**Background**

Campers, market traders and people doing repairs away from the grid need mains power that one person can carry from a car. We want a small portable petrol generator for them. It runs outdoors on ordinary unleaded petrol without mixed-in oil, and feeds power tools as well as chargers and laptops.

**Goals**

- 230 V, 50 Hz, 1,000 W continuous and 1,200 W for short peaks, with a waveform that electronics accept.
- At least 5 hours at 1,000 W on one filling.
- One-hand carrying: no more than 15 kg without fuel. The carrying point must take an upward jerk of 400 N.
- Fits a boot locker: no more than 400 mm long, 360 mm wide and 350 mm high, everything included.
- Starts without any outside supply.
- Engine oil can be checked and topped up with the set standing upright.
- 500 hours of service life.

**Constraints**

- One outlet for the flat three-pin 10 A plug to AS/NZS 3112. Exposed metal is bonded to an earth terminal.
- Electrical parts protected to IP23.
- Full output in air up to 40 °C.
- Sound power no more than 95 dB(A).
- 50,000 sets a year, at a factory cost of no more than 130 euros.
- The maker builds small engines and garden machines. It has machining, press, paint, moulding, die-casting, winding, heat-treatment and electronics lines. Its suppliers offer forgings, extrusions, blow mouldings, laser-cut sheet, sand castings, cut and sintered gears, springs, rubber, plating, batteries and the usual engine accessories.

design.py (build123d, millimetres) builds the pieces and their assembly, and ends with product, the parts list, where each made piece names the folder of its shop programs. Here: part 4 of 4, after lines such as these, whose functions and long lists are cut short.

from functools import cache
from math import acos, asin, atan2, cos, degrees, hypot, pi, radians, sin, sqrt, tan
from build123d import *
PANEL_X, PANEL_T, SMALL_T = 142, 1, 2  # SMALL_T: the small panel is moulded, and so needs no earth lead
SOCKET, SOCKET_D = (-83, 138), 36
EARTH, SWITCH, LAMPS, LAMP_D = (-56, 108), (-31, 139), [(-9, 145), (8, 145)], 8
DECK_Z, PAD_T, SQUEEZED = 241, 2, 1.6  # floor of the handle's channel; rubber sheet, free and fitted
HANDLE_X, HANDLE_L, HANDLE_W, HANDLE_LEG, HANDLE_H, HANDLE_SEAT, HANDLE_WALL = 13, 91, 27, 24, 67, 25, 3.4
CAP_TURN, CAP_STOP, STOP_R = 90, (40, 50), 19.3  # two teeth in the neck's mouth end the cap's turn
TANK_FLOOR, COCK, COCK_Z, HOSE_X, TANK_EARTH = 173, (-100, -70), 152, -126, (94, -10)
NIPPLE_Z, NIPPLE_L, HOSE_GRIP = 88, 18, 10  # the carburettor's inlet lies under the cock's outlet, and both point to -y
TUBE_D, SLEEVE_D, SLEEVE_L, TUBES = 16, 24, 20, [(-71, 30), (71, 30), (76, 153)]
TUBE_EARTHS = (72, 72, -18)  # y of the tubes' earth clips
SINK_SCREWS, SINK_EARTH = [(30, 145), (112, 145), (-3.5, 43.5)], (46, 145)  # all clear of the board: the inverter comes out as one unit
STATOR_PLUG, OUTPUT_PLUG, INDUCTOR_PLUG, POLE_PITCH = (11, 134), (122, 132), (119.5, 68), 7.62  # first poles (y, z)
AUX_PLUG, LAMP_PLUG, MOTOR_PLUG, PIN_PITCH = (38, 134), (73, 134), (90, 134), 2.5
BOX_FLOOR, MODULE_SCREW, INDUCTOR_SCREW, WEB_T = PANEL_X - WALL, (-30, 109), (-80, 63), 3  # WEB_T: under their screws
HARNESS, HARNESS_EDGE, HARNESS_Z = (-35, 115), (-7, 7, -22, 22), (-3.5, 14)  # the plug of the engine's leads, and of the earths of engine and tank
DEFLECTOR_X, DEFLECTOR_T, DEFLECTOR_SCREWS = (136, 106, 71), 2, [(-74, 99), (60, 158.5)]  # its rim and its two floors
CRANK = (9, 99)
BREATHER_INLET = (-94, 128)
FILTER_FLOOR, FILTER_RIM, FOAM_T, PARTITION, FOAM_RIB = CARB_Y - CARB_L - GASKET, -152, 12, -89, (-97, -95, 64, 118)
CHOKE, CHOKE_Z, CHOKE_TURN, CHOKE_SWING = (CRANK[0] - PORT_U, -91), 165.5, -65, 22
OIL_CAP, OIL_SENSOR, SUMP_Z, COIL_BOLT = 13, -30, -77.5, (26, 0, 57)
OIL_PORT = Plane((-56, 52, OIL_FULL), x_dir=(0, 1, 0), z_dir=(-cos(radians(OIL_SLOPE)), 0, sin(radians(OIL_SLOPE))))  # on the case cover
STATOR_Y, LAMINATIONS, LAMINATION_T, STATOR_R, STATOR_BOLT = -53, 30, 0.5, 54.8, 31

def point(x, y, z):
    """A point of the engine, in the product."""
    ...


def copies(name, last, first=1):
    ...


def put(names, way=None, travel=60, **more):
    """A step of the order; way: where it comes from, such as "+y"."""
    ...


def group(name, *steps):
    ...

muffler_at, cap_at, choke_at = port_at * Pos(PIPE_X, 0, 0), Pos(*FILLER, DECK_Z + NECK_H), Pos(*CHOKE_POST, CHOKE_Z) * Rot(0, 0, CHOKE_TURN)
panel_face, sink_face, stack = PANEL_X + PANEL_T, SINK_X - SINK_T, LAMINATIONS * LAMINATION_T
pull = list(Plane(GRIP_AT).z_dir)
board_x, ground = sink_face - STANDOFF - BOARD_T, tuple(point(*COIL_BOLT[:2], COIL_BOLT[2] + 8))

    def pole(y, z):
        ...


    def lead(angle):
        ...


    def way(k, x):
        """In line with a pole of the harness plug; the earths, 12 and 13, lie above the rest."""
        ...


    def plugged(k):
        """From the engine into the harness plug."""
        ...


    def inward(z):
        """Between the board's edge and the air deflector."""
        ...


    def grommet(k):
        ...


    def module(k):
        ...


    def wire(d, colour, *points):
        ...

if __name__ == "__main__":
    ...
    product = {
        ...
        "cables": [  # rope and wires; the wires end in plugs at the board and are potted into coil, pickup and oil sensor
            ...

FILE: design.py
            *(wire(2.6, colour, (PANEL_X - 20, SOCKET[0] + 8 - 16 * k, SOCKET[1] - 5), (114, -62 - 10 * k, 135), (112.5, -44, 137 - 3 * k), *inward(137 - 3 * k), (84, -10, 136 - 3 * k),
                   (77, 14, 133 - 3 * k), (77, 84, 124 - 3 * k), *pole(OUTPUT_PLUG[0] - POLE_PITCH * k, OUTPUT_PLUG[1])) for k, colour in enumerate(("brown", "blue"))),
            *(wire(2.6, "brown", (116, INDUCTOR_SCREW[0] + 27, 61 + 3 * k), (114, -40, 59.5 + 3 * k), *inward(59.5 + 3 * k), (92, -6, 60 + 3 * k), (84, 30, 61 + 3 * k), (80, 96, 62 + 3 * k),
                   *pole(INDUCTOR_PLUG[0] - POLE_PITCH * k, INDUCTOR_PLUG[1])) for k in range(2)),
            *(wire(1.4, colour, (panel_face - 12, LAMPS[1][0] + 3 * k - 1.5, LAMPS[1][1]), (128.5, 8 + 3 * k, 148), (126, 12 + 3 * k, 153), (116, 22 + 3 * k, 153), (110.2, 50 + 3 * k, 144),
                   (110.2, 56 + 3 * k, 139.5), (104, 60 + 3 * k, 136), *pole(LAMP_PLUG[0] - PIN_PITCH * k, LAMP_PLUG[1])) for k, colour in enumerate(("red", "black"))),
            *(wire(2.6, "green", (PANEL_X - 3, *EARTH), (126, EARTH[0], EARTH[1] + 3), *rest) for rest in (
                [(115, -66, 132), (114, -80, 147), (PANEL_X - 20, SOCKET[0], SOCKET[1] + 9)],
                [(117, -50, 138), (116, -24, 146), (116, 20, 153), (116, 40, 150), (sink_face - 3, *SINK_EARTH)],
                *([(119, -52, 122 + 3 * k), way(12 + k, 116 - 3 * k), way(12 + k, DEFLECTOR_X[1] - HARNESS_Z[0])] for k in range(2)))),
            wire(2.6, "green", ground, (56, 8, 166), (78, 22, 166), (92, 24, 156), (91, 0, 148), (90, -20, 146), (83, -29, 139), *plugged(12)),  # both earths have slack for the box to stand off
            wire(2.6, "green", (*TANK_EARTH, TANK_FLOOR - 8), (97, 0, 161), (99, 36, 160), (100, 44, 153), (99, 34, 147), (98, -14, 148), (92, -30, 143), (85, -36, 138), *plugged(13)),
            wire(2, "green", ground, (30, -26, 163), (-50, -28, 163), (-82, -40, 165), (-86.5, -57, 164), (-86.5, -62, 150), (-86.5, -68, 112), (-93.3, -75, CRANK[1])),  # to the carburettor
            *(wire(2.6, "green", (side * 95, 26, 31), (side * 94, 40, 22), (side * 88, 62, 22), (side * 80, TUBE_EARTHS[0], TUBES[0][1])) for side in (-1, 1)),  # from clamp screws to the lower tubes
            wire(2.6, "green", (*TANK_EARTH, TANK_FLOOR - 8), (95, -17, 161), (83.8, TUBE_EARTHS[2], 157.5)),  # to the upper tube
            *(wire(1.5, colour, (18 - 6 * k, -22, 158), (36, -28, 156 - 2 * k), (58, -28, 146 - 2 * k), (76, -33, 131 - 4 * k), *plugged(6 + k)) for k, colour in enumerate(("orange", "white"))),  # coil
            *(wire(1.5, colour, lead(-6 * k), (54, -45, 103 - 3 * k), *grommet(5 + 2 * k), (76, -33, 115 - 4 * k), *plugged(8 + k)) for k, colour in enumerate(("red", "white"))),
            wire(2.5, "blue", (64, -41, 91), (66, -43, 101), *grommet(6), (76, -33, 107), *plugged(10)),  # trigger, screened
            wire(1.5, "yellow", tuple(point(OIL_SENSOR, 0, SUMP_Z - 6)), (-14, -4, 12), (10, -28, 11), (80, -32.5, 14), (88, -32.5, 40), (83, -32.5, 90), *plugged(11)),
            *(wire(2.5 if k == 4 else 1.5, colour, way(6 + k, DEFLECTOR_X[1] - HARNESS_Z[0]), module(k)) for k, colour in enumerate(("orange", "white", "red", "white", "blue", "yellow"))),
            wire(1.5, "green", module(6), (117, -48, 100), (124, -54, 104), (PANEL_X - 3, *EARTH)),
            *(wire(1.5, "black", (124, -40 + 3 * k, 126), (120, -38 + 3 * k, 131), (121, -33, 135.5 + 7 * k), (panel_face - 17, SWITCH[0], SWITCH[1] + 7 * k - 3.5)) for k in range(2)),
            *(wire(1.4, colour, (130, -20 + 3 * k, 126), (128.5, -17 + 3 * k, 138), (128.5, -12 + 3 * k, 143), (panel_face - 12, LAMPS[0][0] + 3 * k - 1.5, LAMPS[0][1]))
              for k, colour in enumerate(("red", "black"))),
            wire(5, "black", (6, 0, 158), (-40, 0, 163), (-106, 0, 166), (-120, 0, 162), (-124.8, 0, 155.6)),  # to the spark plug
            wire(7, "black", (-134.5, -47.4, 101), (-134.5, -53, 103), (-134, -59, 120), (-126, -61, 137), (-106, -64, 139), (-94, -75, 138), (-93, -84, 131),
                 (BREATHER_INLET[0], FILTER_FLOOR + 10, BREATHER_INLET[1]), (BREATHER_INLET[0], FILTER_FLOOR + 7, BREATHER_INLET[1])),
        ],
        "order": [
            put("Crankcase-1"), put("Liner-1", "-x"), put(["Outer ring-1", "Inner ring-1"], "+y", 80), put(copies("Dowel", 2), "+y", 20),
            put(["Oil cap-1", "Oil sensor-1"], "-z", 30), put(copies("Tappet", 2), path=[[43, 0, 0], [0, 70, 0]]),
            group("crank", put("Crankshaft-1"), put("Timing key-1", "+z", 10), put("Crank gear-1", "+y", 30)), put("@crank", "+y", 160),
            group("piston", put("Piston-1"), put("Rod-1", "+x", 30), put("Piston pin-1", "+y", 45), put("Circlip-1", "-y", 10), put("Circlip-2", "+y", 10),
                  put("Oil ring-1", "-x", 15), put("Piston ring-2", "-x", 15), put("Piston ring-1", "-x", 15)),
            put("@piston", "-x", 100),
            *(put(names, path=[[40, 0, 0], [0, 0, -down], [0, 70, 0]]) for names, down in (("Rod cap-1", 38), ("Dipper-1", 22))),
            put(copies("Rod screw", 2), path=[[22, 0, 0], [0, 0, -46], [0, 70, 0]]),
            group("camshaft", put("Camshaft-1"), put(copies("Timing key", 3, 2), "+x", 10), put("Cam-1", "-y", 35), put("Cam-2", "+y", 45), put("Timing key-4", "+x", 10),
                  put("Cam gear-1", "+y", 30)),
            put("@camshaft", "+y", 100),
            group("cover", put("Case cover-1"), put(["Outer ring-2", "Inner ring-2"], "-y", 20), put("Oil filler-1", path=[list(OIL_PORT.z_dir * 30)])),
            put("@cover", "+y", 30), put(copies("Case screw", 6), "+y", 30),
            put("Shaft seal-1", "-y", 70), put("Head gasket-1", "-x", 20), put("Tunnel gasket-1", "-x", 20),
            group("head", put("Head-1"), put(copies("Valve seat", 2), "+x", 20), put(copies("Valve guide", 2), "-x", 50), put(copies("Valve", 2), "+x", 70),
                  put(copies("Valve spring", 2), "-x", 40), put(copies("Retainer", 2), "-x", 25), put(copies("Valve clip", 2), "+z", 20)),
            put("@head", "-x", 30), put(copies("Head screw", 4), "-x", 70), put(copies("Pushrod", 2), "-x", 100),
            put(copies("Rocker", 2), "-x", 25), put("Rocker shaft-1", "-y", 60), put(copies("Adjuster", 2), "-x", 20), put(copies("Adjuster nut", 2), "-x", 15),
            put("Cover gasket-1", "-x", 50), group("valve cover", put("Valve cover-1"), put("Breather valve-1", "-y", 10)), put("@valve cover", "-x", 50), put(copies("Cover screw", 2), "-x", 60),
            put("Spark plug-1", path=[[-45, 0, 45]]), put("Ignition coil-1", "+z", 20), put("Coil screw-1", "+z", 20),
            group("back plate", put("Back plate-1"), put("Grommet-1", "-y", 10)), put("@back plate", "-y", 70),
            group("stator", put("Lamination-1"), *(put(name, "-y", 5) for name in copies("Lamination", LAMINATIONS, 2)), put("Winding-1", in_place="wound")),
            put("Trigger-1", "-y", 20), put("Trigger screw-1", "-y", 30), put("@stator", "-y", 70), put(copies("Stator screw", 3), "-y", 60), put("Key-1", path=[[0, 0, 5], [0, -50, 0]]),
            group("flywheel", put("Flywheel-1"), put("Hub-1", "+y", 50), put(copies("Rivet", 3), "-y", 20), put(copies("Magnet", 12), "+y", 30), put("Fan-1", "-y", 20),
                  put("Starter cup-1", "-y", 30), put(copies("Fan screw", 3), "-y", 60)),
            put("@flywheel", "-y", 70), put("Flywheel washer-1", "-y", 50), put("Flywheel nut-1", "-y", 50),
            put("Fan housing-1", "-y", 100), put(copies("Fan housing screw", 3), "-y", 100),
            put(["Starter-1", "Starter reel-1", "Starter pawl-1"], "-y", 40), put(copies("Starter screw", 3), "-y", 50),
            *(put(names, "-y", 120) for names in ("Inlet gasket-1", "Insulator-1", "Inlet gasket-2", ["Carburettor-1", "Choke shaft-1"], "Inlet gasket-3", "Filter body-1",
                                                  copies("Carburettor washer", 2), copies("Carburettor screw", 2), "Filter foam-1")),
            put("Choke lever-1", "+z", 15), put("Choke screw-1", "+z", 15),
            group("muffler", put("Muffler shell-1"), put("Exhaust pipe-1", "-y", 20), put("Exhaust flange-1", "-y", 15),
                  group("baffle", put("Baffle-1"), put("Shroud nut-1", "+x", 10)), put("@baffle", "+y", 15), put("Muffler shell-2", "+y", 25), put("Exhaust pipe-2", "+y", 20)),
            put(["Exhaust gasket-1", "Muffler spacer-1"], "+y", 30), put("@muffler", "+y", 40), put(copies("Exhaust screw", 2), path=[[0, 18, 0], [35, 0, 0], [0, 0, 80]]),
            put("Shroud-1", "+z", 120), put(copies("Shroud screw", 2), "+z", 20), put("Muffler screw-1", "+y", 120), put("Shroud screw-3", "-x", 20), put("Plug cap-1", path=[[-45, 0, 45]]),
            *(step for k in (1, 2) for step in (
                group(f"rail {k}", put(f"Frame tube-{k}"), put(f"Sleeve-{2 * k - 1}", "-y", 150), put(f"Sleeve-{2 * k}", "+y", 150), put(f"Earth clip-{k}", "+y", 100)), put(f"@rail {k}", "-z", 30))),
            put(copies("Clamp", 4), "-z", 30), put(copies("Clamp screw", 4), "-z", 30), put("Sleeve-5", "-y", 60), put("Frame tube-3", "-y", 320), put("Earth clip-3", "+y", 170),
            put("Front frame-1", "-y", 70), put("Back frame-1", "+y", 60), put(copies("Foot", 4), "-z", 30),
            group("tank", put("Tank top-1"), put(["Filler neck-1", *copies("Handle seat", 2)], "+z", 30), put(copies("Doubler", 2), "-z", 70),
                  group("pan", put("Tank bottom-1"), put(["Outlet boss-1", "Tank earth stud-1"], "-z", 15)), put("@pan", "-z", 40), put(["Fuel cock-1", "Cock lever-1"], "-z", 20),
                  group("strainer", put("Strainer-1"), put("Strainer mesh-1", "+z", 40)), put("@strainer", "+z", 60),
                  put(copies("Handle pad", 2), "+z", 30), put("Handle-1", "+z", 40), put(copies("Handle screw", 2), "+z", 70)),
            put("@tank", "+z", 90), put(copies("Tank screw", 2), "-y", 25), put(copies("Tank screw", 4, 3), "+y", 25),
            put("Tank lock washer-1", "-z", 15), put("Tank earth nut-1", "-z", 15),  # on the earth leads of harness and upper tube, from the open control side
            group("hose", put("Fuel hose-1"), put(copies("Hose clip", 2), "+y", 15)), put("@hose", path=[[0, -11, 0], [-40, 0, 0]]),
            group("cap", put("Fuel cap-1"), put("Cap seal-1", "-z", 15), put("Lug plate-1", "-z", 15), put("Lug screw-1", "-z", 25), put("Vent screw-1", "+z", 20)),
            put("@cap", path=[[0, 0, 11], [120, 0, 0]], turn={"at": list(cap_at.position), "axis": [0, 0, 1], "angle": CAP_TURN}),
            group("panel", put("Control panel-1"), put("Socket-1", "-x", 15), put(copies("Socket screw", 2), "+x", 15), put(["Switch-1", "Switch rocker-1"], "+x", 25),
                  put(["Oil lamp-1", "Output lamp-1"], "+x", 20), put("Earth stud-1", "-x", 20), *(put(name, "+x", 20) for name in ("Earth lock washer-1", *copies("Earth nut", 2)))),
            group("inverter", put("Heat sink-1"), *(put(names, "-x", 20) for names in (
                copies("Transistor", 4), copies("Transistor screw", 4), copies("Board spacer", 4), "Inverter board-1", copies("Board screw", 4)))),
            group("deflector", put("Air deflector-1"), put("Harness plug-1", "-x", 20)),
            group("box", put("Control box-1"), put("@panel", "+x", 40), put("Small panel-1", "+x", 20), put(copies("Panel screw", 8), "+x", 30), *(put(names, "-x", 40) for names in (
                ["Ignition module-1", "Output inductor-1"], ["Module screw-1", "Inductor screw-1"], "@inverter", copies("Sink screw", 3), "Sink lock washer-1", "Sink earth screw-1")),
                  put("@deflector", "-x", 70), put(copies("Deflector screw", 2), "-x", 60)),  # the box is wired before its deflector goes on; the engine's leads and both earths plug in from outside
            put("@box", "+x", 110), put(copies("Side screw", 4), "+x", 30),
            put("Rear cover-1", "-x", 70), put(copies("Side screw", 8, 5), "-x", 40), put("Dipstick-1", path=[list(OIL_PORT.z_dir * 150)]),
            put("Muffler plate-1", "+y", 40), put(copies("Plate screw", 8, 5), "+y", 30),
            put("Starter plate-1", "-y", 50), put("Filter lid-1", "-y", 50), put(copies("Plate screw", 4) + copies("Lid screw", 2), "-y", 40),
            put("Starter grip-1", path=[[60 * c for c in pull]]),
        ],
        "show": [{"move": {"choke": CHOKE_SWING, "switch": 14}, "seconds": 0.7}, {"move": {"pawl": 25}, "seconds": 0.2},
                 {"move": {"pull": 225, "crank": 360}, "seconds": 1.2}, {"move": {"pawl": 0}, "seconds": 0.1}, {"move": {"pull": 0, "crank": 1080}, "seconds": 1.3, "steady": True},
                 {"light": True, "move": {"choke": 0, "crank": 2880}, "seconds": 2.5, "steady": True}],
        "spec": {"size": [324, 355, 306], "grams": 12800, "volts": 230, "watts": 1000, "ip": 23,
                 "loads": [{"on": "Handle-1", "newtons": 400, "way": [0, 0, 1], "at": [HANDLE_X, 0, DECK_Z + HANDLE_H - 20]}],
                 "flows": [{"of": "petrol", "bar": 0.02, "in": [*COCK, TANK_FLOOR - 3], "out": [HOSE_X, COCK[1], NIPPLE_Z - 7], "open": {"cock": 0}, "shut": {"cock": 90}, "bore": 2.5}]},
    }
